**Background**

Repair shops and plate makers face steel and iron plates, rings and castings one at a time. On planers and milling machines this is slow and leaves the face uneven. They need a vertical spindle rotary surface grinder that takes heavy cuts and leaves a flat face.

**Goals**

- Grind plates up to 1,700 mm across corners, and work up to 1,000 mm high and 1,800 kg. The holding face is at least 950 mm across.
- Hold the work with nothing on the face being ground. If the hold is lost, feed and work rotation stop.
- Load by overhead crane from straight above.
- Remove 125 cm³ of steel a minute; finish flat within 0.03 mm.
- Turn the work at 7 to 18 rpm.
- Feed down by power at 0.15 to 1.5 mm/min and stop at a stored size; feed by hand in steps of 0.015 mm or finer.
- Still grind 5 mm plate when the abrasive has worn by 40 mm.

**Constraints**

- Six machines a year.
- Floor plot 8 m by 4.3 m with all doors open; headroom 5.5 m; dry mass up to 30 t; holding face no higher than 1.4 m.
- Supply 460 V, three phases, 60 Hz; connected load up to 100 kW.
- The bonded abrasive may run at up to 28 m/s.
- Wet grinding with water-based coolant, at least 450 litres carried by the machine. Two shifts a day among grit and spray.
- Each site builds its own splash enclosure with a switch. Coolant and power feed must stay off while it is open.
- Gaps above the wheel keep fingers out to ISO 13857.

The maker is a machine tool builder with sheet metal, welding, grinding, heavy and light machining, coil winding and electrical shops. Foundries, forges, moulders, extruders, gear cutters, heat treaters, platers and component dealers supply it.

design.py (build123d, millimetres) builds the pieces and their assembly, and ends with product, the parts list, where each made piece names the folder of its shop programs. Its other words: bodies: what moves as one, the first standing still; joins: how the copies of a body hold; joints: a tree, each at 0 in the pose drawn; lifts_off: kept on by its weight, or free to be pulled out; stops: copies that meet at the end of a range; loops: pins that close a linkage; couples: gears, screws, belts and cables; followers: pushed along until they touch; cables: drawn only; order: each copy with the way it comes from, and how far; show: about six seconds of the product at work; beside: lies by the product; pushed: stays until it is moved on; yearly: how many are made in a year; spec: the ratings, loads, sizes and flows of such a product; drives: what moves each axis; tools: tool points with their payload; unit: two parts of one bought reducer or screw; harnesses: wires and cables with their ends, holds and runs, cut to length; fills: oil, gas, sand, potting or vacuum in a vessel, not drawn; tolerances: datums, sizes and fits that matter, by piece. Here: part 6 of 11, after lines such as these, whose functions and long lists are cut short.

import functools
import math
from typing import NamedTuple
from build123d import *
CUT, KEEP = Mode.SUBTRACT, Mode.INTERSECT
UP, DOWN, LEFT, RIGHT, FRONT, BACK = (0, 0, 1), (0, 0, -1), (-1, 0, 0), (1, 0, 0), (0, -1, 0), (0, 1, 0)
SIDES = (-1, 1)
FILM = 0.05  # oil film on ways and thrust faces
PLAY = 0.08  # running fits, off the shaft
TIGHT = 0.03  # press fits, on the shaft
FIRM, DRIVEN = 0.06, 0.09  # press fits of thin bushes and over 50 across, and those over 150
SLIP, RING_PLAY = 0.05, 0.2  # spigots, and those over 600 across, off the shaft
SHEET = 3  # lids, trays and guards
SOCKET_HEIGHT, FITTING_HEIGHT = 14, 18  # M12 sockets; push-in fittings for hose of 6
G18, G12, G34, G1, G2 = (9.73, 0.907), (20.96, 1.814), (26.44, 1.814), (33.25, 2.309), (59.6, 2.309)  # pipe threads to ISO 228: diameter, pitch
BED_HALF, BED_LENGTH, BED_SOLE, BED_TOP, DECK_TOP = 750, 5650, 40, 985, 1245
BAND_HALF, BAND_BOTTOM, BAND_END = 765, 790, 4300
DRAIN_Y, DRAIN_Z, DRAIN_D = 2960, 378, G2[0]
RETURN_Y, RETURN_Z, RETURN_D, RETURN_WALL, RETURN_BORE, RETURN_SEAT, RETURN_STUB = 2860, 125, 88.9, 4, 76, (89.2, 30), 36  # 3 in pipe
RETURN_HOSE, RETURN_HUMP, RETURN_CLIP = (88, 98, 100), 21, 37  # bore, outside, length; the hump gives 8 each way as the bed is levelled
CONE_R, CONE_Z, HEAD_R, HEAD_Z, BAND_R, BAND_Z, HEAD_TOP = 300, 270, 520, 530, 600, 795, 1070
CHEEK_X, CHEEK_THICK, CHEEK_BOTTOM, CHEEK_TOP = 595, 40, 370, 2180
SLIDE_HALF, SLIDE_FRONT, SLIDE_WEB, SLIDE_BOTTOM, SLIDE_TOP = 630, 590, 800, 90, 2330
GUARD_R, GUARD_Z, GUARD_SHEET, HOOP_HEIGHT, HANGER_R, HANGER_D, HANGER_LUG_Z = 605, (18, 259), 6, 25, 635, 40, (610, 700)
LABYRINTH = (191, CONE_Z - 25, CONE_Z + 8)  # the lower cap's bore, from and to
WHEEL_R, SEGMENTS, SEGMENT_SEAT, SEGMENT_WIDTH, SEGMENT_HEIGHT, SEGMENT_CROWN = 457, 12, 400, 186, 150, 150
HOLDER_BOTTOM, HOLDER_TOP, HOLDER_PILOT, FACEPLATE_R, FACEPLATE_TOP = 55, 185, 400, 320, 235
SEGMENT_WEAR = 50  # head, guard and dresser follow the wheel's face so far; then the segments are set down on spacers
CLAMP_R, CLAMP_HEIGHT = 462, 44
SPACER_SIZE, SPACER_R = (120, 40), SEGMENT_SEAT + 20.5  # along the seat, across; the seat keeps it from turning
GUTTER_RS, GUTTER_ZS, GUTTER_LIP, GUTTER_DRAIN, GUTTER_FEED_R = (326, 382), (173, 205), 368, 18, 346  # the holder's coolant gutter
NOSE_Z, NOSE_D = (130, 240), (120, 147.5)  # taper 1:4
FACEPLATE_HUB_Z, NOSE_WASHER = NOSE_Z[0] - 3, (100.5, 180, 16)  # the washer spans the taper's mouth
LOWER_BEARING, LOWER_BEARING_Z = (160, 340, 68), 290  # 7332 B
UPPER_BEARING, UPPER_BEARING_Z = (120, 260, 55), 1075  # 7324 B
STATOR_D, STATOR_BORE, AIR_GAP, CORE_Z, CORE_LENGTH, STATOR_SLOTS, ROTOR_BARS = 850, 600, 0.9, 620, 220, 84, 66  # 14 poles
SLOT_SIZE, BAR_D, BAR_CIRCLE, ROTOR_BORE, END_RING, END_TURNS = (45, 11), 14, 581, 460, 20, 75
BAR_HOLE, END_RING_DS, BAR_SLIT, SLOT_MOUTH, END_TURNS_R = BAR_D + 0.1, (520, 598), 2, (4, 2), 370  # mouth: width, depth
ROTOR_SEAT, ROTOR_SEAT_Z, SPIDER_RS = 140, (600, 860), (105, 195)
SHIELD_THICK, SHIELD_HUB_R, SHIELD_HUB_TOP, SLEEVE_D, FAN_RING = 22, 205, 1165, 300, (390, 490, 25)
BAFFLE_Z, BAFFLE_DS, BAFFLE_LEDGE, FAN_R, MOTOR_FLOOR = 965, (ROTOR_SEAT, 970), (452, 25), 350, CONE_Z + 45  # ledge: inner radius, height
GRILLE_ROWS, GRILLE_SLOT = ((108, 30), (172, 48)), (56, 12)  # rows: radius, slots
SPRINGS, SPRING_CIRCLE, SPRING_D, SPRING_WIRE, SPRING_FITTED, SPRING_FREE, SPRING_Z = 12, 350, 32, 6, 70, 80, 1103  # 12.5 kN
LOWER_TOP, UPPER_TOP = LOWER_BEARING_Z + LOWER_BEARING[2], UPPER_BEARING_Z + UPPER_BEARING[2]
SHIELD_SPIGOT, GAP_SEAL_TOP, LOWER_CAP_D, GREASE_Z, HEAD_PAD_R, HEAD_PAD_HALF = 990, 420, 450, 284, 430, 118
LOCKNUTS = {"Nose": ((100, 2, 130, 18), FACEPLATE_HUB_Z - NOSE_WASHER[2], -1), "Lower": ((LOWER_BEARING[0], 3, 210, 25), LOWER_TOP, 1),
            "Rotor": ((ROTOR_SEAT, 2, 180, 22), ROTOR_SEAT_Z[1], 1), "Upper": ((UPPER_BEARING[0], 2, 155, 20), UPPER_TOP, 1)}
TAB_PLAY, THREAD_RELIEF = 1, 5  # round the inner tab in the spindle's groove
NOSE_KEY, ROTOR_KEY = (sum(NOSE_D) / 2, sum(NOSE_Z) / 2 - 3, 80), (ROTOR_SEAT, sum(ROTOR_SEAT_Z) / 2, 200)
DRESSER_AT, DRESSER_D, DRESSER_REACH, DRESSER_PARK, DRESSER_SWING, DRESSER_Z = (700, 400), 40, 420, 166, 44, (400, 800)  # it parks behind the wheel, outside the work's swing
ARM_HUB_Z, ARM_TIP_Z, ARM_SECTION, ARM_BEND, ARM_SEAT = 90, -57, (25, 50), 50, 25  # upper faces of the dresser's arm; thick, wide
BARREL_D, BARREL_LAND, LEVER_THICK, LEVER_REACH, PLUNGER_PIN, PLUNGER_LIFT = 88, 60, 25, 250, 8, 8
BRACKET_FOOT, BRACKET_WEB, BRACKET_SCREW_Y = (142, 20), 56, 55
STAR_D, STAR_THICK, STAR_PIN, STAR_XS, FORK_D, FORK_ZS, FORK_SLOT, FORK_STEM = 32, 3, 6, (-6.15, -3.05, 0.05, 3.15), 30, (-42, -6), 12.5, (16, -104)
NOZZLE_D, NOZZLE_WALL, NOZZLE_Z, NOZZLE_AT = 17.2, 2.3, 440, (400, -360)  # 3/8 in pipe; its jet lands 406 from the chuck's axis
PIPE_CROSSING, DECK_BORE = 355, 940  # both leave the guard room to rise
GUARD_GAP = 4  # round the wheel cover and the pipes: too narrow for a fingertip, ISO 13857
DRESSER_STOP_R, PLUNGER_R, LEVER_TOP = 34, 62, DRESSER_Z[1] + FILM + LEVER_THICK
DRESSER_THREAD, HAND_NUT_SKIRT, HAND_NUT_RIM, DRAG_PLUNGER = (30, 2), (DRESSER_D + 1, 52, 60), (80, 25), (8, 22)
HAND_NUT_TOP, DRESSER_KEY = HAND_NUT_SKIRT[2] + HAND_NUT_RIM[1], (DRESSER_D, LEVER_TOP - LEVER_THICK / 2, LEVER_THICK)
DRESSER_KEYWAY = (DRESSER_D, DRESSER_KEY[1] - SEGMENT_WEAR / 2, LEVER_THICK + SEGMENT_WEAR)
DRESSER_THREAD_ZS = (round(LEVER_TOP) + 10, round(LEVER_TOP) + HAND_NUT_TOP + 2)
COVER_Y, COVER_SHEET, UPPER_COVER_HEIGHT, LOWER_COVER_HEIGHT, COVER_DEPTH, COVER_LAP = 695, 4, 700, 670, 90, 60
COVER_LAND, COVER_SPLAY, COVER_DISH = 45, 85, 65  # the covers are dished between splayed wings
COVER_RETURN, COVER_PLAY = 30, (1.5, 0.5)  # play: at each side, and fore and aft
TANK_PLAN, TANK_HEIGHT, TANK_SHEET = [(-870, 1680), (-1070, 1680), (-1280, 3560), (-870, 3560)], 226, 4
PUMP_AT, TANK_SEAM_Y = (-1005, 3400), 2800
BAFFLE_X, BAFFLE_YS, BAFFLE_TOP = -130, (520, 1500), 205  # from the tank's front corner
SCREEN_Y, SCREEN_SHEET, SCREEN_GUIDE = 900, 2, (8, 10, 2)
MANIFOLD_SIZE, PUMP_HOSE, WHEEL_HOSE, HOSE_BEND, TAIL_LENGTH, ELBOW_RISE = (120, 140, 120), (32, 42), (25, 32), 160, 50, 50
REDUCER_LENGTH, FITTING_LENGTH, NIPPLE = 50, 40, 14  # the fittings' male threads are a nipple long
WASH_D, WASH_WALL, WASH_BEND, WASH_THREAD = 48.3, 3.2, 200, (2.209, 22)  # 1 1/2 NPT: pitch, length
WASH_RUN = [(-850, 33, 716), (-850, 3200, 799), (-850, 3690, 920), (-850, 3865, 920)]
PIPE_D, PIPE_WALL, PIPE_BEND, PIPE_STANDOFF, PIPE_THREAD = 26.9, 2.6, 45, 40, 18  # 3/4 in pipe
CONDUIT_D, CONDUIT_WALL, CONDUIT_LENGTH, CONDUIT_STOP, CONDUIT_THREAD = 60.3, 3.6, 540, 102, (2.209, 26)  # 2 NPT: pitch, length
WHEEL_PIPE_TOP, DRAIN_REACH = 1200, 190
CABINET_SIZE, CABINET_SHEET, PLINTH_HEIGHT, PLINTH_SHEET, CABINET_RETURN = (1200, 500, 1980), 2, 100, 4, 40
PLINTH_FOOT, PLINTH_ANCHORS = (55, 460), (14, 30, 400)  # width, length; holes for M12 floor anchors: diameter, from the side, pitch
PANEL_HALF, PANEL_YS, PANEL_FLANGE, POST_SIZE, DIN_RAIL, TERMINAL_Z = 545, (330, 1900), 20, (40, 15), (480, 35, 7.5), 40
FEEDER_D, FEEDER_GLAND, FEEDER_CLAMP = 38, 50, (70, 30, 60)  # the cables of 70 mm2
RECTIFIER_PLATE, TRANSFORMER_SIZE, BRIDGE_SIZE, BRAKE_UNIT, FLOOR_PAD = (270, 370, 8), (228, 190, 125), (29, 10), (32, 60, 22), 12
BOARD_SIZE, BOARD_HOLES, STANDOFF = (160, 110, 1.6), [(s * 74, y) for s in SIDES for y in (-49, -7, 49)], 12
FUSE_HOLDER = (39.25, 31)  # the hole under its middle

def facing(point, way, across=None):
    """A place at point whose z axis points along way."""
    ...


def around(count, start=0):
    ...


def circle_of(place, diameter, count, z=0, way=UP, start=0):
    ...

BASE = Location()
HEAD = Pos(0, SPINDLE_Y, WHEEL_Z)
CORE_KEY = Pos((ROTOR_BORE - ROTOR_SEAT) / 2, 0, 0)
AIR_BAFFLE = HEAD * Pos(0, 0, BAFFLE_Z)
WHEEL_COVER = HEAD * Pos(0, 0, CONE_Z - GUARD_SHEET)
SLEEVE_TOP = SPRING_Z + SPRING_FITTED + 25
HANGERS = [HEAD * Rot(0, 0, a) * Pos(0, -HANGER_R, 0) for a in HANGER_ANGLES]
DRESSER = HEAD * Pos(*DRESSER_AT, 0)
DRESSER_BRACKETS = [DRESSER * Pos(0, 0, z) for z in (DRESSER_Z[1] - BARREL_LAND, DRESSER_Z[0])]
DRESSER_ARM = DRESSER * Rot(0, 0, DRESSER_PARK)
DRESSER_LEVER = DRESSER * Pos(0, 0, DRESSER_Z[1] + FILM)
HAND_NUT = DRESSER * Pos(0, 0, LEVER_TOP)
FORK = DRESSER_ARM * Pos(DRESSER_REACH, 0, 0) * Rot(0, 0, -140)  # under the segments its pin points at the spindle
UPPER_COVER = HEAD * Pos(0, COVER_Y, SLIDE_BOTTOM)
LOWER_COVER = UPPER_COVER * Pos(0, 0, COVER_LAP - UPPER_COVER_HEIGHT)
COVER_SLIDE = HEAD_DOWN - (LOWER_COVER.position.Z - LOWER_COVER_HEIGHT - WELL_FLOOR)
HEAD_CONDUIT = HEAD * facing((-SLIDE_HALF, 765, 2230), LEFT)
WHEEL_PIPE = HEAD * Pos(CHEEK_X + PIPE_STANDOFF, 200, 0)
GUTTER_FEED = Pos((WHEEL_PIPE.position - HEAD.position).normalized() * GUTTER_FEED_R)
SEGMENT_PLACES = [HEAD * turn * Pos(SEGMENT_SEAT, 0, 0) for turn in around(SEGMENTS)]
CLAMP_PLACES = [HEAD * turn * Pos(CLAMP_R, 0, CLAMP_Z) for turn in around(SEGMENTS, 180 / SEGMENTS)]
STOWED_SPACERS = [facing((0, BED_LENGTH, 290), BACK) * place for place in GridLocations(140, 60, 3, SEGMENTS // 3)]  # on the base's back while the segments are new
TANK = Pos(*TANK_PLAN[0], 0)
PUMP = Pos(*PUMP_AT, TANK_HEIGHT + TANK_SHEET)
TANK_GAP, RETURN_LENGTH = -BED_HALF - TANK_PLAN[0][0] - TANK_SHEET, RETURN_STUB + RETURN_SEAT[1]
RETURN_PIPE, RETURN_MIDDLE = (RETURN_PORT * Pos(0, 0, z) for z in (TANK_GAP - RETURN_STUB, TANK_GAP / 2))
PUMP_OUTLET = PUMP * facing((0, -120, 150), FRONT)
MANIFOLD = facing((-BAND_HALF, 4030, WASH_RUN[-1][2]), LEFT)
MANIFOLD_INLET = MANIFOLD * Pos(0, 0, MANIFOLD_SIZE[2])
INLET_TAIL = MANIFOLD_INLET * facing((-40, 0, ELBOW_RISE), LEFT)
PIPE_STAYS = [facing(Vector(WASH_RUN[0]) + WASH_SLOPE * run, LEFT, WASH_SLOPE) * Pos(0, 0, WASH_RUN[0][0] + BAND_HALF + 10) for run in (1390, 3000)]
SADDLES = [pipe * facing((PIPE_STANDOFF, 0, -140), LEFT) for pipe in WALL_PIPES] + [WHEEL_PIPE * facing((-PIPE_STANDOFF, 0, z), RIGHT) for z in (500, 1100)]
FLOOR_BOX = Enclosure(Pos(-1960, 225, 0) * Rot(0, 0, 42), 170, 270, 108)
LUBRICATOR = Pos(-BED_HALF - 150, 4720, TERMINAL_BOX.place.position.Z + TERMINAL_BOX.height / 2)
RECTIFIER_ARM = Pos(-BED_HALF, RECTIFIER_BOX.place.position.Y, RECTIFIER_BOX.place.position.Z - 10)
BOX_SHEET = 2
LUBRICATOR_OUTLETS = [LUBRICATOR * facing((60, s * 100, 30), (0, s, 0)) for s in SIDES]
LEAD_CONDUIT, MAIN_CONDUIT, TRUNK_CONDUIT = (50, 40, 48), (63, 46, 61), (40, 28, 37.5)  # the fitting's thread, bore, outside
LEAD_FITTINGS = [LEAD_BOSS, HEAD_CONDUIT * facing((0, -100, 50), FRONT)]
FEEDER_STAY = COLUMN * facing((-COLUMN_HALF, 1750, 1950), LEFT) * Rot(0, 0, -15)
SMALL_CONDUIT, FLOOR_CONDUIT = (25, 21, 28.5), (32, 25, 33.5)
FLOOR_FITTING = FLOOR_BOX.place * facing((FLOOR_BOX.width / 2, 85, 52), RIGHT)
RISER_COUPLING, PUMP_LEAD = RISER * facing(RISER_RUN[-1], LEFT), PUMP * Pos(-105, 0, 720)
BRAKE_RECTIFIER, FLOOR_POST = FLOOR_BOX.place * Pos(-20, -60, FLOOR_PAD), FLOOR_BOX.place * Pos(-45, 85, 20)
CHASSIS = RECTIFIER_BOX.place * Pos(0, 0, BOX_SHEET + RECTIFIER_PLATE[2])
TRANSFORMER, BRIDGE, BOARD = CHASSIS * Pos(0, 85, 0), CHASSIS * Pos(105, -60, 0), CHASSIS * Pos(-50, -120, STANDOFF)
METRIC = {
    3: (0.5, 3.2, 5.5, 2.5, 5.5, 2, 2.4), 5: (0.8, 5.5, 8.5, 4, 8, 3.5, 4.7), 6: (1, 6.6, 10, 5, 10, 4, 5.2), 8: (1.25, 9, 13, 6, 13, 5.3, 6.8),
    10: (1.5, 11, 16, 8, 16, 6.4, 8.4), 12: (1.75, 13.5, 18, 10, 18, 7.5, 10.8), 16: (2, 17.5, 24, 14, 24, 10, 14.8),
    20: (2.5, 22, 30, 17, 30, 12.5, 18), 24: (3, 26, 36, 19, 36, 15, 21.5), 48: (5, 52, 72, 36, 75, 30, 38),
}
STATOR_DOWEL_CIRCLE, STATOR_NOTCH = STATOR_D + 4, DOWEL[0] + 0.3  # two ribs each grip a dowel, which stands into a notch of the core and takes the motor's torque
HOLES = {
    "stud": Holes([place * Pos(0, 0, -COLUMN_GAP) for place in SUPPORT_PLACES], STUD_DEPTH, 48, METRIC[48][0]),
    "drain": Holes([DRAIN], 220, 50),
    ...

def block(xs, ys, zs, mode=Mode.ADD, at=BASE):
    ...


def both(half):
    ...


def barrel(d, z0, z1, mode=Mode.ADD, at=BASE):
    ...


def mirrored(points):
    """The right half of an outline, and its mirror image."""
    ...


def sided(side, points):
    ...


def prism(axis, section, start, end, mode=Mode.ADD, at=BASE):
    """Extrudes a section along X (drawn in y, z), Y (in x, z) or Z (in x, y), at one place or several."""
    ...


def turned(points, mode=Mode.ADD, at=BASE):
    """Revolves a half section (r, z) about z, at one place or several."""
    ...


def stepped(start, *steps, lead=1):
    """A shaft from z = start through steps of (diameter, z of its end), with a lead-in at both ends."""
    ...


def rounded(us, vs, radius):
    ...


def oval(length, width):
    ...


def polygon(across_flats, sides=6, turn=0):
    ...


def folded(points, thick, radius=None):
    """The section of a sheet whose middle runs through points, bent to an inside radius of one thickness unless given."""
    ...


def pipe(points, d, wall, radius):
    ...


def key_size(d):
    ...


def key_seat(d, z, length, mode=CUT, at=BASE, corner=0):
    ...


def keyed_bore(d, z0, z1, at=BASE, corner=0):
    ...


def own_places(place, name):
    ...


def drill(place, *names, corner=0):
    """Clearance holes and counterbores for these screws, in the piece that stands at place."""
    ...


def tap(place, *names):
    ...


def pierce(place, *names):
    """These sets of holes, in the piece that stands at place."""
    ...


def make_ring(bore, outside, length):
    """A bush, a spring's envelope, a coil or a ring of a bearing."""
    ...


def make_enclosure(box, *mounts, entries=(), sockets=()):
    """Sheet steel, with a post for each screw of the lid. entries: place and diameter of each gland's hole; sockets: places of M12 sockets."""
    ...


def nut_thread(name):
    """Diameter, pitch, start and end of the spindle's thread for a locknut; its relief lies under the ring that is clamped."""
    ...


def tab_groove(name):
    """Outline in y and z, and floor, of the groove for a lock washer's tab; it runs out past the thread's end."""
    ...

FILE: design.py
def make_spindle():
    def seat(name, tight):
        d, pitch, start, end = nut_thread(name)
        return (d + tight, start - THREAD_RELIEF), (d - 1.5 * pitch, start), (d, end)

    nose, pitch, start, tip = nut_thread("Nose")
    with BuildPart() as part:
        stepped(NOSE_Z[1], (190, LOWER_BEARING_Z), *seat("Lower", TIGHT), (LOWER_BEARING[0] - 8, ROTOR_SEAT_Z[0]), *seat("Rotor", FIRM), (ROTOR_SEAT - 8, UPPER_BEARING_Z), *seat("Upper", TIGHT), lead=2)
        relief = nose / 2 - 0.75 * pitch
        turned([(0, tip), (nose / 2 - 2, tip), (nose / 2, tip + 2), (nose / 2, start), (relief, start), (relief, start + THREAD_RELIEF), (nose / 2, start + THREAD_RELIEF),
                (nose / 2, NOSE_Z[0]), *((d / 2, z) for d, z in zip(NOSE_D, NOSE_Z)), (0, NOSE_Z[1])])
        for name in LOCKNUTS:
            groove, floor = tab_groove(name)
            prism("X", groove, floor, floor + 20, CUT)
        for key in (NOSE_KEY, ROTOR_KEY):
            key_seat(*key)
        pierce(HEAD, "spindle eye")
    return part.part


def make_lower_cap():
    """Holds the outer ring; its grooves round the spindle's collar are the labyrinth."""
    r, (bore, low, high) = (LOWER_BEARING[1] - PLAY) / 2, LABYRINTH
    with BuildPart() as part:
        turned([(bore / 2, low), (LOWER_CAP_D / 2, low), (LOWER_CAP_D / 2, CONE_Z), (r, CONE_Z), (r, LOWER_BEARING_Z - 1), (r - 1, LOWER_BEARING_Z), (150, LOWER_BEARING_Z), (150, high), (bore / 2, high)])
        for z in (-20, -11, -2):
            barrel(199, CONE_Z + z, CONE_Z + z + 5, CUT)
        pierce(HEAD, "cap grease way")
        drill(HEAD, "Lower cap screw")
    return part.part


def stator_slot():
    start = STATOR_BORE / 2 + SLOT_MOUTH[1]
    return [(start, -SLOT_SIZE[1] / 2), (start + SLOT_SIZE[0], -SLOT_SIZE[1] / 2), (start + SLOT_SIZE[0], SLOT_SIZE[1] / 2), (start, SLOT_SIZE[1] / 2)]


def make_stator_core():
    r, half, lip = STATOR_BORE / 2, SLOT_MOUTH[0] / 2, SLOT_MOUTH[1]
    with BuildPart() as part:
        add(make_ring(STATOR_BORE, STATOR_D + 2 * TIGHT, CORE_LENGTH))
        prism("Z", [(r - 5, -half), (r + lip, -half), *stator_slot(), (r + lip, half), (r - 5, half)], 0, CORE_LENGTH, CUT, around(STATOR_SLOTS))
        barrel(STATOR_NOTCH, -CORE_LENGTH, 0, CUT, own_places(HEAD * Pos(0, 0, CORE_Z), "stator dowel"))
    return part.part


def make_stator_winding():
    with BuildPart() as part:
        turned(rounded((STATOR_BORE / 2 + 6, END_TURNS_R), (-END_TURNS, -8), 15))
        prism("Z", stator_slot(), -30, CORE_LENGTH + 30, at=around(STATOR_SLOTS))
        turned(rounded((STATOR_BORE / 2 + 6, END_TURNS_R), (CORE_LENGTH + 8, CORE_LENGTH + END_TURNS), 15))
    return part.part


def bar_slits():
    """Each bar's hole is open to the air gap, so that no iron shunts its flux."""
    prism("Z", Pos(STATOR_BORE / 2, 0) * Face.make_rect(STATOR_BORE - BAR_CIRCLE, BAR_SLIT), 0, CORE_LENGTH, CUT, around(ROTOR_BARS))


def make_rotor_core():
    with BuildPart() as part:
        add(make_ring(ROTOR_BORE, STATOR_BORE - 2 * AIR_GAP, CORE_LENGTH))
        barrel(BAR_HOLE, 0, CORE_LENGTH, CUT, circle_of(BASE, BAR_CIRCLE, ROTOR_BARS))
        bar_slits()
        keyed_bore(ROTOR_SEAT, 0, CORE_LENGTH, CORE_KEY)
    return part.part


def make_rotor_bar():
    with BuildPart() as part:
        barrel(BAR_D, -END_RING, CORE_LENGTH + END_RING)
    return part.part


def make_rotor_end_ring():
    with BuildPart() as part:
        add(make_ring(*END_RING_DS, END_RING))
        barrel(BAR_HOLE, 0, END_RING, CUT, circle_of(BASE, BAR_CIRCLE, ROTOR_BARS))
    return part.part


def make_rotor_spider():
    (low, high), (hub, rim), r, middle = ROTOR_SEAT_Z, SPIDER_RS, ROTOR_BORE / 2 + 1.5 * TIGHT, sum(ROTOR_SEAT_Z) / 2
    with BuildPart() as part:
        turned([(0, low), (hub, low), (hub, middle - 20, 10), (rim, middle - 20, 10), (rim, low), (r + 12, low), (r + 12, CORE_Z), (r, CORE_Z), (r, CORE_Z + CORE_LENGTH - 2),
                (r - 2, CORE_Z + CORE_LENGTH), (rim, CORE_Z + CORE_LENGTH), (rim, middle + 20, 10), (hub, middle + 20, 10), (hub, high), (0, high)])
        pierce(HEAD, "spider vent")
        keyed_bore(ROTOR_SEAT, low, high)
        key_seat(*ROTOR_KEY, at=CORE_KEY)
        tap(HEAD, "Fan screw")
    return part.part


def fan_casting():
    top = BAFFLE_Z - 5 - CORE_Z - CORE_LENGTH
    with BuildPart(mode=Mode.PRIVATE) as casting:
        add(make_ring(*FAN_RING))
        prism("Y", [(200, 20), (240, 20), (280, 45), (280, END_TURNS + 10, 10), (FAN_R, END_TURNS + 10), (FAN_R, top), (200, top)], -4, 4, at=around(12))
    return casting.part


def make_fan():
    with BuildPart() as part:
        add(fan_casting())
        drill(HEAD * Pos(0, 0, CORE_Z + CORE_LENGTH), "Fan screw")
    return part.part


def end_shield_casting():
    r, top, hub = (SHIELD_SPIGOT - RING_PLAY) / 2, HEAD_TOP + SHIELD_THICK, SHIELD_HUB_R
    with BuildPart(mode=Mode.PRIVATE) as casting:
        turned([(SLEEVE_D / 2, HEAD_TOP - 40), (hub, HEAD_TOP - 40), (hub, HEAD_TOP, 10), (r - 20, HEAD_TOP), (r - 20, HEAD_TOP - 12), (r - 1, HEAD_TOP - 12), (r, HEAD_TOP - 11), (r, HEAD_TOP),
                (545, HEAD_TOP), (545, top), (hub, top, 10), (hub, SHIELD_HUB_TOP), (SLEEVE_D / 2, SHIELD_HUB_TOP)])
        prism("Y", [(hub - 5, top - 5), (470, top - 5), (470, top + 4), (hub - 5, SHIELD_HUB_TOP - 10)], -10, 10, at=around(6))
    return casting.part


def make_air_baffle():
    """Parts the fan's suction from its delivery; the grille over the fan's eye guards blades and winding."""
    with BuildPart() as part:
        add(make_ring(*BAFFLE_DS, SHEET))
        for radius, count in GRILLE_ROWS:
            prism("Z", Pos(radius, 0) * oval(*GRILLE_SLOT), 0, SHEET, CUT, around(count))
        drill(AIR_BAFFLE, "Air baffle screw")
    return part.part


def make_end_shield():
    with BuildPart() as part:
        add(end_shield_casting())
        pierce(HEAD, "spring", "sleeve pin")
        drill(HEAD, "Shield screw")
    return part.part


def make_preload_sleeve():
    """The springs under its collar lift the upper bearing, and with it the spindle."""
    r, collar = (SLEEVE_D - PLAY) / 2, SPRING_Z + SPRING_FITTED
    with BuildPart() as part:
        turned([(68.5, UPPER_BEARING_Z - 30), (r - 2, UPPER_BEARING_Z - 30), (r, UPPER_BEARING_Z - 28), (r, collar), (200, collar), (200, SLEEVE_TOP), (UPPER_BEARING[1] / 2, SLEEVE_TOP),
                (UPPER_BEARING[1] / 2, UPPER_BEARING_Z), (112, UPPER_BEARING_Z), (112, UPPER_BEARING_Z - 10), (68.5, UPPER_BEARING_Z - 10)])
        pierce(HEAD, "sleeve guide")
        tap(HEAD, "Upper cap screw")
    return part.part


def make_upper_cap():
    """Its flange stays clear of the sleeve, so that the screws clamp the bearing's outer ring."""
    r, flange = UPPER_BEARING[1] / 2 - PLAY, SLEEVE_TOP + 0.3
    with BuildPart() as part:
        turned([(0, SLEEVE_TOP), (116, SLEEVE_TOP, 5), (116, UPPER_TOP), (r, UPPER_TOP), (r, flange), (156, flange), (156, SLEEVE_TOP + 12), (0, SLEEVE_TOP + 12)])
        pierce(HEAD, "spindle nipple")
        drill(HEAD, "Upper cap screw")
    return part.part


def make_faceplate():
    pilot, low = (HOLDER_PILOT - PLAY) / 2, FACEPLATE_HUB_Z
    with BuildPart() as part:
        turned([(NOSE_D[0] / 2, low), (115, low), (125, HOLDER_TOP - 20), (pilot - 2, HOLDER_TOP - 20), (pilot, HOLDER_TOP - 18), (pilot, HOLDER_TOP), (FACEPLATE_R, HOLDER_TOP),
                (FACEPLATE_R, FACEPLATE_TOP), (NOSE_D[0] / 2, FACEPLATE_TOP)])
        turned([(0, NOSE_Z[0]), *((d / 2, z) for d, z in zip(NOSE_D, NOSE_Z)), (0, NOSE_Z[1])], CUT)
        width, _, _, depth = key_size(NOSE_D[1])
        block((0, sum(NOSE_D) / 4 + depth), both(width / 2), (low, FACEPLATE_TOP), CUT)
        tap(HEAD, "Holder screw")
    return part.part


def make_nose_washer():
    """Carries the faceplate on the nose's nut."""
    bore, outside, thick = NOSE_WASHER
    with BuildPart() as part:
        stepped(0, (outside, thick))
        barrel(bore, 0, thick, CUT)
    return part.part


def segment_seats():
    """Twelve flats for the segments, and a narrow one at each clamp's screw."""
    return (polygon(2 * SEGMENT_SEAT, SEGMENTS, 180 / SEGMENTS) & polygon(2 * SEGMENT_SEAT + 20, SEGMENTS)).face()

def make_segment_holder():
    """Coolant is flung under the gutter's lip, and leaves by the holes in its outer corner, one behind each segment."""
    (inner, outer), (floor, top) = GUTTER_RS, GUTTER_ZS
    with BuildPart() as part:
        prism("Z", segment_seats(), HOLDER_BOTTOM, SEGMENT_HEIGHT)
        barrel(716, HOLDER_BOTTOM, SEGMENT_HEIGHT, CUT)
        barrel(2 * WHEEL_R + 16, SEGMENT_HEIGHT, HOLDER_TOP)
        barrel(2 * SEGMENT_SEAT, HOLDER_TOP, top)
        turned([(0, SEGMENT_HEIGHT), (HOLDER_PILOT / 2, SEGMENT_HEIGHT), (HOLDER_PILOT / 2, HOLDER_TOP), (inner, HOLDER_TOP), (inner, floor), (outer, floor),
                (outer, top - 18), (GUTTER_LIP, top - 4), (GUTTER_LIP, top), (0, top)], CUT)
        pierce(HEAD, "holder drain", "spacer")
        drill(HEAD, "Holder screw")
        tap(HEAD, "Clamp screw")
    return part.part


def make_segment():
    with BuildPart() as part:
        block((0, WHEEL_R - SEGMENT_SEAT + 5), both(SEGMENT_WIDTH / 2), (0, SEGMENT_HEIGHT))
        barrel(2 * SEGMENT_CROWN, 0, SEGMENT_HEIGHT, KEEP, Pos(WHEEL_R - SEGMENT_SEAT - SEGMENT_CROWN, 0, 0))
    return part.part


def make_segment_clamp():
    """Bridges two segments."""
    crown = Pos(WHEEL_R - SEGMENT_SEAT - SEGMENT_CROWN, 0, 0)
    with BuildPart() as part:
        prism("Z", [(-32, -62), (-6, -62), (0, -25), (0, 25), (-6, 62), (-32, 62)], *both(CLAMP_HEIGHT / 2))
        for segment in SEGMENT_PLACES[:2]:
            barrel(2 * SEGMENT_CROWN, 0, SEGMENT_HEIGHT, CUT, CLAMP_PLACES[0].inverse() * segment * crown)
        drill(CLAMP_PLACES[0], "Clamp screw")
    return part.part


def make_segment_spacer():
    """Screwed under the holder's flange, it passes the thrust of a set-down segment on to it"""
    with BuildPart() as part:
        prism("Z", rounded(both(SPACER_SIZE[0] / 2), both(SPACER_SIZE[1] / 2), 3), 0, SEGMENT_WEAR)
        drill(STOWED_SPACERS[0], "Spacer screw")
    return part.part


def make_guard_band():
    return make_ring(2 * (GUARD_R - GUARD_SHEET), 2 * GUARD_R, GUARD_Z[1] - GUARD_Z[0])


def make_guard_hoop():
    return make_ring(2 * GUARD_R, 2 * (GUARD_R + GUARD_SHEET), HOOP_HEIGHT)


def make_guard_deck():
    ears = [HEAD.inverse() * hanger for hanger in HANGERS]
    with BuildPart() as part:
        add(make_ring(DECK_BORE, 2 * GUARD_R + 16, GUARD_SHEET))
        prism("Z", mirrored([(30, -30, 29), (30, 40)]), 0, GUARD_SHEET, at=ears)
        barrel(METRIC[24][1], 0, GUARD_SHEET, CUT, ears)
        barrel(NOZZLE_D + 2 * GUARD_GAP, 0, GUARD_SHEET, CUT, Pos(*NOZZLE_AT, 0))
    return part.part


def make_guard_collar():
    """Hangs under the deck's bore, and stays round the wheel cover as the guard is raised"""
    return make_ring(DECK_BORE, DECK_BORE + 2 * SHEET, SEGMENT_WEAR)


def make_wheel_cover():
    """Screwed under the head, it shuts the guard's top"""
    with BuildPart() as part:
        add(make_ring(LOWER_CAP_D + 2 * GUARD_GAP, DECK_BORE - 2 * GUARD_GAP, GUARD_SHEET))
        barrel(PIPE_D + 2 * GUARD_GAP, 0, GUARD_SHEET, CUT, GUTTER_FEED)
        barrel(HOLES["motor drain"].d + 4, 0, GUARD_SHEET, CUT, own_places(WHEEL_COVER, "motor drain"))
        drill(WHEEL_COVER, "Wheel cover screw")
    return part.part


def make_hanger_rod():
    """Slides in its lug to raise the guard as the segments wear; the head keeps it from falling through."""
    with BuildPart() as part:
        stepped(GUARD_Z[1] - 28, (24, GUARD_Z[1]), (19.5, GUARD_Z[1] + GUARD_SHEET), (HANGER_D, HANGER_LUG_Z[1] + 25), (54, HANGER_LUG_Z[1] + 40), lead=2)
    return part.part


def make_dresser_bracket():
    """One of the shaft's two bearings; stop pin and plunger use the holes of the upper one."""
    foot, (width, thick) = CHEEK_X - DRESSER_AT[0], BRACKET_FOOT
    with BuildPart() as part:
        barrel(BARREL_D, 0, BARREL_LAND)
        block((foot, 0), both(BRACKET_WEB / 2), (0, BARREL_LAND))
        prism("Z", rounded((foot, foot + thick), both(width / 2), 3), 0, BARREL_LAND)
        fillet([e for e in part.edges().filter_by(Axis.Z) if abs(abs(e.center().Y) - BRACKET_WEB / 2) < 0.1], 12)
        barrel(DRESSER_D, 0, BARREL_LAND, CUT)
        pierce(DRESSER_BRACKETS[0], "dresser stop", "dresser park", "dresser nipple")
        drill(DRESSER_BRACKETS[0], "Dresser screw")
    return part.part


def make_dresser_shaft():
    (d, pitch), (start, end), collar = DRESSER_THREAD, DRESSER_THREAD_ZS, DRESSER_Z[0] - SEGMENT_WEAR
    with BuildPart() as part:
        stepped(ARM_HUB_Z - ARM_SECTION[0], (ARM_SEAT - SLIP, ARM_HUB_Z), (DRESSER_D, collar - 20), (50, collar), (DRESSER_D - PLAY, start - THREAD_RELIEF), (d - 1.5 * pitch, start), (d, end))
        key_seat(*DRESSER_KEYWAY)
        pierce(DRESSER, "arm pin")
    return part.part


def make_hand_nut():
    """Knurled; a turn lifts the cutters by 2, and its skirt takes the rising shaft."""
    bore, outside, skirt = HAND_NUT_SKIRT
    with BuildPart() as part:
        stepped(0, (outside, skirt), (HAND_NUT_RIM[0], HAND_NUT_TOP))
        barrel(bore, 0, skirt, CUT)
        barrel(DRESSER_THREAD[0], skirt, HAND_NUT_TOP, CUT)
        pierce(HAND_NUT, "nut drag")
    return part.part


def make_drag_plunger():
    """Its sprung acetal pin rubs on the shaft's thread, so that the hand nut stays set."""
    d, length = DRAG_PLUNGER
    with BuildPart() as part:
        stepped(0, (d / 2, 2), (d, length + 2), lead=0.5)
        prism("Z", polygon(d / 2), length - 1, length + 2, CUT)
    return part.part


def dresser_arm_run():
    """The middle of the bar, in x and z."""
    high, low = (z - ARM_SECTION[0] / 2 for z in (ARM_HUB_Z, ARM_TIP_Z))
    return [(-30, high), (60, high), (60 + high - low, low), (DRESSER_REACH + 25, low)]


def make_dresser_arm():
    """Flat bar, cranked to pass under the guard."""
    with BuildPart() as part:
        prism("Y", folded(dresser_arm_run(), ARM_SECTION[0], ARM_BEND), *both(ARM_SECTION[1] / 2))
        pierce(DRESSER_ARM, "arm seat", "fork", "arm pin")
    return part.part


def make_cutter_fork():
    """Two nuts on its stem fix it in the arm."""
    (d, tip), (low, high) = FORK_STEM, FORK_ZS
    with BuildPart() as part:
        stepped(tip, (d, low - 4), (d - 3, low), (FORK_D, high))
        block(both(FORK_SLOT / 2), both(FORK_D), (-STAR_D - 2, high), CUT)
        pierce(FORK, "star pin")
    return part.part


def make_dresser_cutter():
    """A toothed disc that the wheel spins on its pin."""
    r = STAR_D / 2
    with BuildPart() as part:
        add(make_ring(STAR_PIN + 0.2, STAR_D - 10, STAR_THICK))
        prism("Z", [(r - 6, -2), (r, 0), (r - 6, 2)], 0.75, STAR_THICK - 0.75, at=around(14))
    return part.part


def lever_slot():
    with BuildSketch(mode=Mode.PRIVATE) as sketch:
        SlotArc(Edge.make_circle(DRESSER_STOP_R, start_angle=90 - DRESSER_SWING, end_angle=90), 10.2)
    return sketch.face()


def dresser_lever_blank():
    with BuildPart(mode=Mode.PRIVATE) as blank:
        barrel(BARREL_D, 0, LEVER_THICK)
        prism("Z", Pos(0, -LEVER_REACH / 2) * Rot(0, 0, 90) * oval(LEVER_REACH + 32, 32), 0, LEVER_THICK)
        prism("Z", Pos(-PLUNGER_R / 2, 0) * oval(PLUNGER_R + 32, 32), 0, LEVER_THICK)
        fillet([e for e in blank.edges().filter_by(Axis.Z) if abs(e.center().Y) > 1 and abs(math.hypot(e.center().X, e.center().Y) - BARREL_D / 2) < 0.1], 12)
    return blank.part


def make_dresser_lever():
    """The curved slot in its hub takes the stop pin."""
    with BuildPart() as part:
        add(dresser_lever_blank())
        keyed_bore(DRESSER_D, 0, LEVER_THICK)
        prism("Z", lever_slot(), 0, 12, CUT)
        pierce(DRESSER_LEVER, "plunger", "dresser grip")
    return part.part


def make_plunger_body():
    with BuildPart() as part:
        stepped(1 - LEVER_THICK, (16, 0))
        prism("Z", polygon(19), 0, 8)
        barrel(PLUNGER_PIN + 0.1, -LEVER_THICK, 8, CUT)
        barrel(12, -14, PLUNGER_LIFT - 10, CUT)
    return part.part


def make_plunger_pin():
    """Its spring lies in the body, and locks the dresser where it is parked."""
    with BuildPart() as part:
        stepped(1 - LEVER_THICK - PLUNGER_LIFT, (PLUNGER_PIN, -14), (11.8, -10), (PLUNGER_PIN, 10))
        turned([(0, 8), (9, 8), (7, 20), (15.5, 24, 2), (15.5, 32, 4), (0, 32)])
    return part.part


def cover_section(nested=False):
    """The lower cover is nested in the upper one, whose returns guide it."""
    inset, front = (COVER_SHEET / 2 + nested * (COVER_SHEET + play) for play in COVER_PLAY)
    x, back, crease = SLIDE_HALF - inset, COVER_DEPTH - front, SLIDE_HALF - COVER_LAND + nested * 2 * COVER_PLAY[0]
    return folded(mirrored([(x - COVER_RETURN, back), (x, back), (x, front), (crease, front), (crease - COVER_SPLAY, front + COVER_DISH)]), COVER_SHEET)


def make_upper_cover():
    middle = COVER_SHEET / 2
    guide = COVER_LAP - UPPER_COVER_HEIGHT - 30
    with BuildPart() as part:
        prism("Z", cover_section(), -UPPER_COVER_HEIGHT, -12)
        prism("X", folded([(-55, -middle), (middle, -middle), (middle, -20)], COVER_SHEET), *both(SLIDE_HALF - COVER_LAND - COVER_SPLAY - 20), at=Pos(0, COVER_DISH, 0))
        prism("X", Pos(COVER_DEPTH / 2, guide + COVER_SLIDE / 2) * Rot(0, 0, 90) * oval(COVER_SLIDE + 13.1, 13.4), *both(COVER_SHEET), CUT, [Pos(s * SLIDE_HALF, 0, 0) for s in SIDES])
        drill(UPPER_COVER, "Cover screw")
    return part.part


def make_lower_cover():
    with BuildPart() as part:
        prism("Z", cover_section(nested=True), -LOWER_COVER_HEIGHT, 0)
        tap(LOWER_COVER, "Cover guide screw")
    return part.part


def make_conduit_body():
    """A pulling elbow with its oval cover; the hub points along +y."""
    outlet = HEAD_CONDUIT.inverse() * LEAD_FITTINGS[1]
    with BuildPart() as part:
        prism("Z", Rot(0, 0, 90) * oval(190, 90), 0, 90)
        prism("Z", Rot(0, 0, 90) * oval(176, 76), 90, 96)
        barrel(14, 96, 101, at=[Pos(0, s * 62, 0) for s in SIDES])
        prism("Z", rounded((-76, 0), both(65), 8), 0, 8)
        barrel(76, 60, 125, at=facing((0, 0, 50), BACK))
        barrel(LEAD_CONDUIT[0] + 14, -30, 0, at=outlet)
        barrel(LEAD_CONDUIT[0], -30, 0, CUT, outlet)
        barrel(CONDUIT_D, CONDUIT_STOP, 125, CUT, facing((0, 0, 50), BACK))
        barrel(52, 0, CONDUIT_STOP, CUT, facing((0, 0, 50), BACK))
        prism("Z", Rot(0, 0, 90) * oval(176, 76), 7, 84, CUT)
        drill(HEAD_CONDUIT, "Conduit body screw")
    return part.part


def wheel_pipe_run():
    """Down the right cheek, and in over the raised guard to the holder's gutter."""
    x, y, _ = (HEAD * GUTTER_FEED).position - WHEEL_PIPE.position
    return [(0, 0, WHEEL_PIPE_TOP), (0, 0, PIPE_CROSSING), (x, y, PIPE_CROSSING - 35), (x, y, HOLDER_TOP + 5)]


# Coolant, oil and electrics.

def wall_pipe_run(run, drop, reach):
    """Leaves the base's wall and goes back in lower down."""
    knee = [(0, 0, -0.6 * drop)] if run else []
    return [(PIPE_STANDOFF + reach, 0, 0), (0, 0, 0), *knee, (0, run, -drop), (PIPE_STANDOFF + 60, run, -drop)]


def make_pipe(points):
    with BuildPart() as part:
        pipe(points, PIPE_D, PIPE_WALL, PIPE_BEND)
    return part.part


def make_wheel_pipe():
    with BuildPart() as part:
        add(make_pipe(wheel_pipe_run()))
        pierce(WHEEL_PIPE, "nozzle")
    return part.part


def nozzle_run():
    """Out of the wheel's pipe, round the hanger, and down between guard and wheel."""
    x, y, _ = WHEEL_PIPE.position - HEAD.position
    return [(x + 7, y, NOZZLE_Z), (x + 85, y, NOZZLE_Z), (x + 85, 20, PIPE_CROSSING), (*NOZZLE_AT, PIPE_CROSSING), (*NOZZLE_AT, GUARD_Z[0] + SEGMENT_WEAR + 10)]


def make_nozzle_pipe():
    with BuildPart() as part:
        pipe(nozzle_run(), NOZZLE_D, NOZZLE_WALL, PIPE_BEND)
    return part.part


def make_saddle():
    r = PIPE_D / 2
    with BuildPart() as part:
        prism("Y", mirrored([(42, 0), (42, 3), (r + 3, 3), (r + 3, PIPE_STANDOFF)]), -12, 12)
        barrel(PIPE_D + 6, -12, 12, at=facing((0, 0, PIPE_STANDOFF), BACK))
        barrel(PIPE_D, -12, 12, CUT, facing((0, 0, PIPE_STANDOFF), BACK))
        block(both(r), both(12), (0, PIPE_STANDOFF), CUT)
        drill(SADDLES[0], "Saddle screw")
    return part.part


def tank_plan(grow=0):
    spots = [(x - TANK_PLAN[0][0], y - TANK_PLAN[0][1]) for x, y in TANK_PLAN]
    return [(x + i * grow, y + j * grow) for (x, y), (i, j) in zip(spots, ((1, -1), (-1, -1), (-1, 1), (1, 1)))]


def tank_top():
    first, second, third, fourth = tank_plan(6)
    return [first, (*second, 48), (*third, 48), fourth]


def make_tank_floor():
    with BuildPart() as part:
        prism("Z", tank_top(), 0, TANK_SHEET)
    return part.part


def make_tank_wall():
    with BuildPart() as part:
        prism("Z", folded(tank_plan(), TANK_SHEET, 40), TANK_SHEET, TANK_HEIGHT)
    return part.part


def make_tank_back():
    with BuildPart() as part:
        block((0, TANK_SHEET), (-TANK_SHEET / 2, tank_plan()[3][1] + TANK_SHEET / 2), (TANK_SHEET, TANK_HEIGHT))
        barrel(RETURN_SEAT[0], 0, RETURN_LENGTH, CUT, TANK.inverse() * RETURN_PIPE)
    return part.part


def make_return_pipe():
    """One is welded into the tank's back, the other set into the base"""
    return make_ring(RETURN_D - 2 * RETURN_WALL, RETURN_D, RETURN_LENGTH)


def make_return_hose():
    """A hump hose: the tank stands free on the floor, and the bed is levelled without it"""
    bore, outside, length = RETURN_HOSE
    with BuildPart() as part:
        for d, hump, mode in ((outside, RETURN_HUMP, Mode.ADD), (bore, RETURN_HUMP - (outside - bore) / 2, CUT)):
            barrel(d, *both(length / 2), mode)
            Torus(bore / 2 - 2, hump, mode=mode)
    return part.part


def make_tank_baffle():
    """Sends the returning coolant the length of the tank and back, so that the swarf settles."""
    front, rear = BAFFLE_YS
    with BuildPart() as part:
        prism("Z", folded([(0, rear), (BAFFLE_X, rear), (BAFFLE_X, front)], TANK_SHEET), TANK_SHEET, BAFFLE_TOP)
    return part.part


def make_screen_guide():
    width, depth, wall = SCREEN_GUIDE
    with BuildPart() as part:
        prism("Z", mirrored([(width / 2, 0), (width / 2, depth), (width / 2 - wall, depth), (width / 2 - wall, wall)]), 0, BAFFLE_TOP - TANK_SHEET)
    return part.part


def make_screen():
    """Lifts out of its guides by the finger slot."""
    half, height = -(BAFFLE_X + TANK_SHEET / 2) / 2 - SCREEN_GUIDE[2] - 1, TANK_HEIGHT - 2 * TANK_SHEET
    with BuildPart() as part:
        prism("Y", rounded(both(half), (0, height), 3), *both(SCREEN_SHEET / 2))
        prism("Y", Rot(0, 0, 90) * oval(80, 2), *both(SCREEN_SHEET / 2), CUT, [Pos(x, 0, z) for x in range(-50, 51, 5) for z in (50, 136)])
        prism("Y", Pos(0, height - 20) * oval(70, 20), *both(SCREEN_SHEET / 2), CUT)
    return part.part


def make_tank_lid():
    with BuildPart() as part:
        prism("Z", tank_top(), 0, TANK_SHEET)
        block((-500, 50), (TANK_SEAM_Y - TANK.position.Y - 2, 2000), (0, TANK_SHEET), CUT)
    return part.part


def make_pump_plate():
    """Covers the tank's rear end."""
    place = TANK * Pos(0, 0, TANK_HEIGHT)
    seam, wall = TANK_SEAM_Y - TANK.position.Y, -BED_HALF - TANK.position.X
    with BuildPart() as part:
        prism("Z", tank_top(), 0, TANK_SHEET)
        block((-500, 50), (-50, seam), (0, TANK_SHEET), CUT)
        barrel(135, -10, 10, CUT, place.inverse() * PUMP)
        barrel(80, 0, TANK_SHEET, CUT, Pos(wall - DRAIN_REACH, DRAIN_Y - TANK.position.Y, 0))
        tap(place, "Pump screw")
    return part.part


def make_pump():
    outlet = PUMP.inverse() * PUMP_OUTLET
    with BuildPart() as part:
        turned([(0, -205), (64, -205), (64, -150), (40, -140), (40, 0), (95, 0), (95, 12), (55, 12), (55, 70), (95, 100), (95, 215), (88, 215), (88, 520), (96, 520), (96, 630, 30), (0, 630)])
        prism("Y", [(80, 230), (95, 240), (95, 520), (80, 520)], -2, 2, at=around(20))
        prism("Z", rounded((-135, -30), both(55), 10), 600, 700)
        prism("Z", polygon(SMALL_CONDUIT[2] + 9), -20, 0, at=PUMP.inverse() * PUMP_LEAD)
        barrel(56, -120, 0, at=outlet)
        barrel(28, -120, 0, CUT, outlet)
        barrel(G1[0], -20, 0, CUT, outlet)
        barrel(40, -205, 170, CUT)
        drill(PUMP, "Pump screw")
    return part.part


def make_drain_valve():
    """A gate valve whose spout points along +y; it lets the tramp oil off the top of the sump."""
    stem = facing((0, 0, 75), FRONT)
    with BuildPart() as part:
        pipe([(0, 0, -25), (0, 0, DRAIN_REACH), (0, 130, DRAIN_REACH)], DRAIN_D, 5, 55)
        prism("Z", polygon(74), 2, 125)
        barrel(56, 0, 75, at=stem)
        barrel(14, 75, 105, at=stem)
        barrel(100, 105, 115, at=stem)
        barrel(26, 105, 115, CUT, circle_of(stem, 56, 5))
        barrel(DRAIN_D - 9, -25, 126, CUT)
    return part.part


def make_manifold():
    """The pump's hose comes in at the outer face; the wash pipe leaves to the front and the wheel's hose at the top."""
    length, height, depth = MANIFOLD_SIZE
    with BuildPart() as part:
        prism("Z", rounded(both(length / 2), both(height / 2), 10), 0, depth)
        pierce(MANIFOLD, "inlet", "inlet port", "wash outlet", "wash port", "wheel outlet", "wheel port")
        drill(MANIFOLD, "Manifold screw")
    return part.part


def valve_stem(length):
    return facing((0, 0, length / 2), RIGHT, UP)


def make_ball_valve(port, passage, length):
    """Male thread below z = 0, female at the top; the lug on its neck stops the lever."""
    d, stem = port[0], valve_stem(length)
    with BuildPart() as part:
        stepped(-NIPPLE, (d, 12), (2 * passage, length - 16), (d + 4, length))
        for zs in ((0, 12), (length - 16, length)):
            prism("Z", polygon(round(d + 7)), *zs)
        barrel(26, 0, passage + 15, at=stem)
        barrel(4, passage + 15, passage + 19, at=stem * Pos(-10, 0, 0))
        with Locations(stem):
            Sphere(0.75 * passage + FILM, mode=CUT)
        barrel(10 + 2 * FILM, 0, passage + 15, CUT, stem)
        barrel(passage, -NIPPLE, length, CUT)
        barrel(d, length - NIPPLE - 2, length, CUT)
    return part.part


def make_valve_lever(passage, length, turn=0):
    """Ball, stem and lever, turned so far from open."""
    stem, low = valve_stem(length) * Rot(0, 0, turn), passage + 15.2
    with BuildPart() as part:
        with Locations(stem):
            Sphere(0.75 * passage)
        barrel(10, 0, low + 3, at=stem)
        barrel(32, low, low + 3, at=stem)
        prism("Z", Pos(2 * passage, 0) * oval(4 * passage + 18, 18), low, low + 3, at=stem)
        prism("Z", polygon(13), low + 3, low + 9, at=stem)
        with BuildSketch(mode=Mode.PRIVATE) as slot:
            SlotArc(Edge.make_circle(10, start_angle=180, end_angle=270), 4.1)
        prism("Z", slot.face(), low, low + 3, CUT, stem)
        barrel(passage, *both(length / 2), CUT, stem * facing((0, 0, 0), RIGHT))
    return part.part


def hose_barb(hose, at=BASE):
    """A hexagon and three barbs, from z = 0 of a place. The wheel's hose is held by a ferrule, drawn with the hose's end in it."""
    r = hose[0] / 2 + 0.5
    barbs = [point for z in range(20, TAIL_LENGTH, 10) for point in ((r - 1, z), (r, z), (r, z + 3))]
    turned([(0, 10), (r - 1, 10), *barbs, (r - 1, TAIL_LENGTH), (0, TAIL_LENGTH)], at=at)
    prism("Z", polygon(hose[1]), 0, 10, at=at)
    if hose == WHEEL_HOSE:
        barrel(hose[1] + 4, 10, TAIL_LENGTH, at=at)
    barrel(hose[0] - 7, 0, TAIL_LENGTH, CUT, at)


def make_hose_tail(port, hose):
    with BuildPart() as part:
        add(Pos(0, 0, -NIPPLE) * make_ring(hose[0] - 7, port[0], NIPPLE))
        hose_barb(hose)
    return part.part


def make_pipe_tail():
    """Screws over the wheel pipe's end."""
    with BuildPart() as part:
        prism("Z", polygon(WHEEL_HOSE[1]), -NIPPLE, 0)
        barrel(PIPE_D, -NIPPLE, 0, CUT)
        hose_barb(WHEEL_HOSE)
    return part.part


def make_hose_elbow():
    tail = MANIFOLD_INLET.inverse() * INLET_TAIL
    with BuildPart() as part:
        prism("Z", polygon(PUMP_HOSE[1]), 0, 10)
        barrel(G1[0] - 2, 0, 10, CUT)
        pipe([(0, 0, -NIPPLE), (0, 0, ELBOW_RISE), tail.position], G1[0], (G1[0] - PUMP_HOSE[0] + 7) / 2, 28)
        hose_barb(PUMP_HOSE, tail)
    return part.part


def make_pump_hose():
    """From the pump's outlet up in a loop, and over the pump to the manifold."""
    start, end = ((tail * Pos(0, 0, 10)).position - PUMP_OUTLET.position for tail in (PUMP_OUTLET, INLET_TAIL))
    with BuildPart() as part:
        pipe([start, (0, -260, 0), (end.X, -260, 340), (end.X, 0, end.Z), end], PUMP_HOSE[1], (PUMP_HOSE[1] - PUMP_HOSE[0]) / 2, HOSE_BEND)
    return part.part


def make_hose_clip(d):
    with BuildPart() as part:
        barrel(d + 2, -6, 6)
        prism("Y", rounded((d / 2 - 2, d / 2 + 10), both(5), 3), -10, 10)
        prism("Y", Pos(d / 2 + 5, 0) * polygon(7), 10, 16)
        barrel(d, -6, 6, CUT)
    return part.part


def make_reducing_socket():
    with BuildPart() as part:
        stepped(-NIPPLE, (G1[0], 0), (WASH_D + 8, REDUCER_LENGTH))
        prism("Z", polygon(58), 0, 14)
        turned([(0, -NIPPLE), (12.5, -NIPPLE), (12.5, 8), (WASH_D / 2, REDUCER_LENGTH - 24), (WASH_D / 2, REDUCER_LENGTH), (0, REDUCER_LENGTH)], CUT)
    return part.part


def wash_pipe_run():
    return [Vector(point) - Vector(WASH_RUN[0]) for point in WASH_RUN]


def make_wash_pipe():
    with BuildPart() as part:
        pipe(wash_pipe_run(), WASH_D, WASH_WALL, WASH_BEND)
    return part.part


def make_pipe_stay():
    """A stand-off clip that closes round the wash pipe."""
    axis = -WASH_RUN[0][0] - BAND_HALF - 10
    with BuildPart() as part:
        prism("X", mirrored([(66, 0), (66, 15), (20, 15), (20, axis)]), -15, 15)
        barrel(WASH_D + 10, -15, 15, at=facing((0, 0, axis), RIGHT))
        barrel(WASH_D, -15, 15, CUT, facing((0, 0, axis), RIGHT))
        drill(PIPE_STAYS[0], "Stay screw")
    return part.part


def make_rectifier_arm():
    with BuildPart() as part:
        prism("Z", folded([(-5, 145), (-5, 5), (-760, 5)], 10, 15), -130, 130)
        drill(RECTIFIER_ARM, "Rectifier arm screw")
        tap(RECTIFIER_ARM, "Box screw", "Chassis screw")
    return part.part


def make_lubricator():
    with BuildPart() as part:
        prism("Z", rounded(both(125), both(100), 15), 0, 150)
        prism("Z", rounded(both(130), both(105), 15), 150, 225)
        barrel(50, 225, 240, at=Pos(70, 0, 0))
        barrel(12, 0, FITTING_HEIGHT, at=[LUBRICATOR.inverse() * outlet for outlet in LUBRICATOR_OUTLETS])
        tap(LUBRICATOR, "Lubricator screw")
    return part.part


def make_rectifier_plate():
    """It carries the rectifier's parts, and leads their heat into the box and its arm."""
    width, height, thick = RECTIFIER_PLATE
    with BuildPart() as part:
        prism("Z", rounded(both(width / 2), both(height / 2), 6), -thick, 0)
        drill(CHASSIS, "Chassis screw")
        tap(CHASSIS, "Transformer screw", "Bridge screw")
        pierce(CHASSIS, "standoff")
    return part.part


def transformer_terminals(x):
    return facing((x, -79, TRANSFORMER_SIZE[2] - 20), FRONT)


def make_transformer():
    """Three coils on a core that lies flat between two feet; the terminals stand on the lower yoke."""
    x, y, height = TRANSFORMER_SIZE[0] / 2, TRANSFORMER_SIZE[1] / 2, TRANSFORMER_SIZE[2]
    with BuildPart() as part:
        block(both(x - 19), both(y - 19), (40, 90))
        for side in SIDES:
            prism("X", sided(side, [(y, 0), (y, SHEET), (y - 16, SHEET), (y - 16, 90), (y - 19, 90), (y - 19, 0)]), *both(x - 12))
        prism("Y", rounded(both(36), (15, height - 10), 18), -45, 45, at=list(GridLocations(76, 1, 3, 1)))
        block(both(80), (-79, -52), (90, height))
        barrel(6, height - 6, height, CUT, [Pos(x, -66, 0) for x in range(-65, 66, 10)])
        drill(TRANSFORMER, "Transformer screw")
    return part.part


BRIDGE_TABS = [(-10, 10), (0, 10), (10, 10), (-8, -10), (8, -10)]  # three phases, plus, minus; 6.3 x 0.8


def make_bridge():
    width, height = BRIDGE_SIZE
    with BuildPart() as part:
        prism("Z", rounded(both(width / 2), both(width / 2), 2), 0, height)
        for x, y in BRIDGE_TABS:
            block(both(3.15), both(0.4), (height, height + 10), at=Pos(x, y, 0))
        drill(BRIDGE, "Bridge screw")
    return part.part


def make_chuck_board():
    length, width, thick = BOARD_SIZE
    with BuildPart() as part:
        block(both(length / 2), both(width / 2), (0, thick))
        drill(BOARD, "Board screw")
        barrel(METRIC[3][1], 0, thick, CUT, Pos(*FUSE_HOLDER))
    return part.part


def make_standoff():
    with BuildPart() as part:
        prism("Z", polygon(5.5), -STANDOFF, 0)
        barrel(3, -STANDOFF - 6, -STANDOFF)
        barrel(3, -7, 0, CUT)
    return part.part


def make_floor_box():
    """It keeps the rectifier of the traverse motor's brake away from the coolant."""
    with BuildPart() as part:
        add(make_enclosure(FLOOR_BOX, entries=[(FLOOR_FITTING, FLOOR_CONDUIT[0] + 0.5)]))
        block(both(40), both(15), (BOX_SHEET - FLOOR_PAD, 0), at=FLOOR_BOX.place.inverse() * BRAKE_RECTIFIER)
        barrel(POST_SIZE[0], BOX_SHEET - FLOOR_POST.position.Z, 0, at=FLOOR_BOX.place.inverse() * FLOOR_POST)
        tap(FLOOR_BOX.place, "Brake rectifier screw", "Earth screw")
    return part.part


def make_brake_rectifier():
    width, length, height = BRAKE_UNIT
    with BuildPart() as part:
        prism("Z", rounded(both(width / 2), both(length / 2), 2), 0, height)
        prism("Z", oval(width + 24, 14), 0, SHEET)
        barrel(4, height - 4, height, CUT, [Pos(6 * k, length / 2 - 6, 0) for k in range(-2, 3)])
        drill(BRAKE_RECTIFIER, "Brake rectifier screw")
    return part.part


def make_feeder_clamp():
    """Two half shells, drawn as one"""
    length, width, height = FEEDER_CLAMP
    with BuildPart() as part:
        prism("Z", rounded(both(length / 2), both(width / 2), 4), 0, height)
        barrel(FEEDER_D, *both(width), CUT, facing((0, 0, height / 2), BACK))
        drill(FEEDER_STAY, "Feeder clamp screw")
    return part.part


# Cabinet.

def cabinet_section(thick):
    x, front, back = (CABINET_SIZE[0] - thick) / 2, thick / 2, CABINET_SIZE[1] - thick / 2
    return folded([(CABINET_RETURN - x, back), (-x, back), (-x, front), (x, front), (x, back), (x - CABINET_RETURN, back)], thick)


def make_cabinet_plinth():
    """A foot is folded out of each side, between two relief cuts, and anchored to the floor."""
    (width, length), (d, reach, pitch), t = PLINTH_FOOT, PLINTH_ANCHORS, PLINTH_SHEET
    sides = [Pos(s * CABINET_SIZE[0] / 2, CABINET_SIZE[1] / 2, 0) * Rot(0, 0, 90 - 90 * s) for s in SIDES]
    with BuildPart() as part:
        prism("Z", cabinet_section(t), 0, PLINTH_HEIGHT)
        for side in sides:
            block((-t, 0), both(length / 2 + t), (0, 3 * t), CUT, side)
        prism("Y", folded([(-t / 2, 4 * t), (-t / 2, t / 2), (width, t / 2)], t), *both(length / 2), at=sides)
        barrel(d, 0, t, CUT, [side * Pos(reach, y, 0) for side in sides for y in both(pitch / 2)])
    return part.part
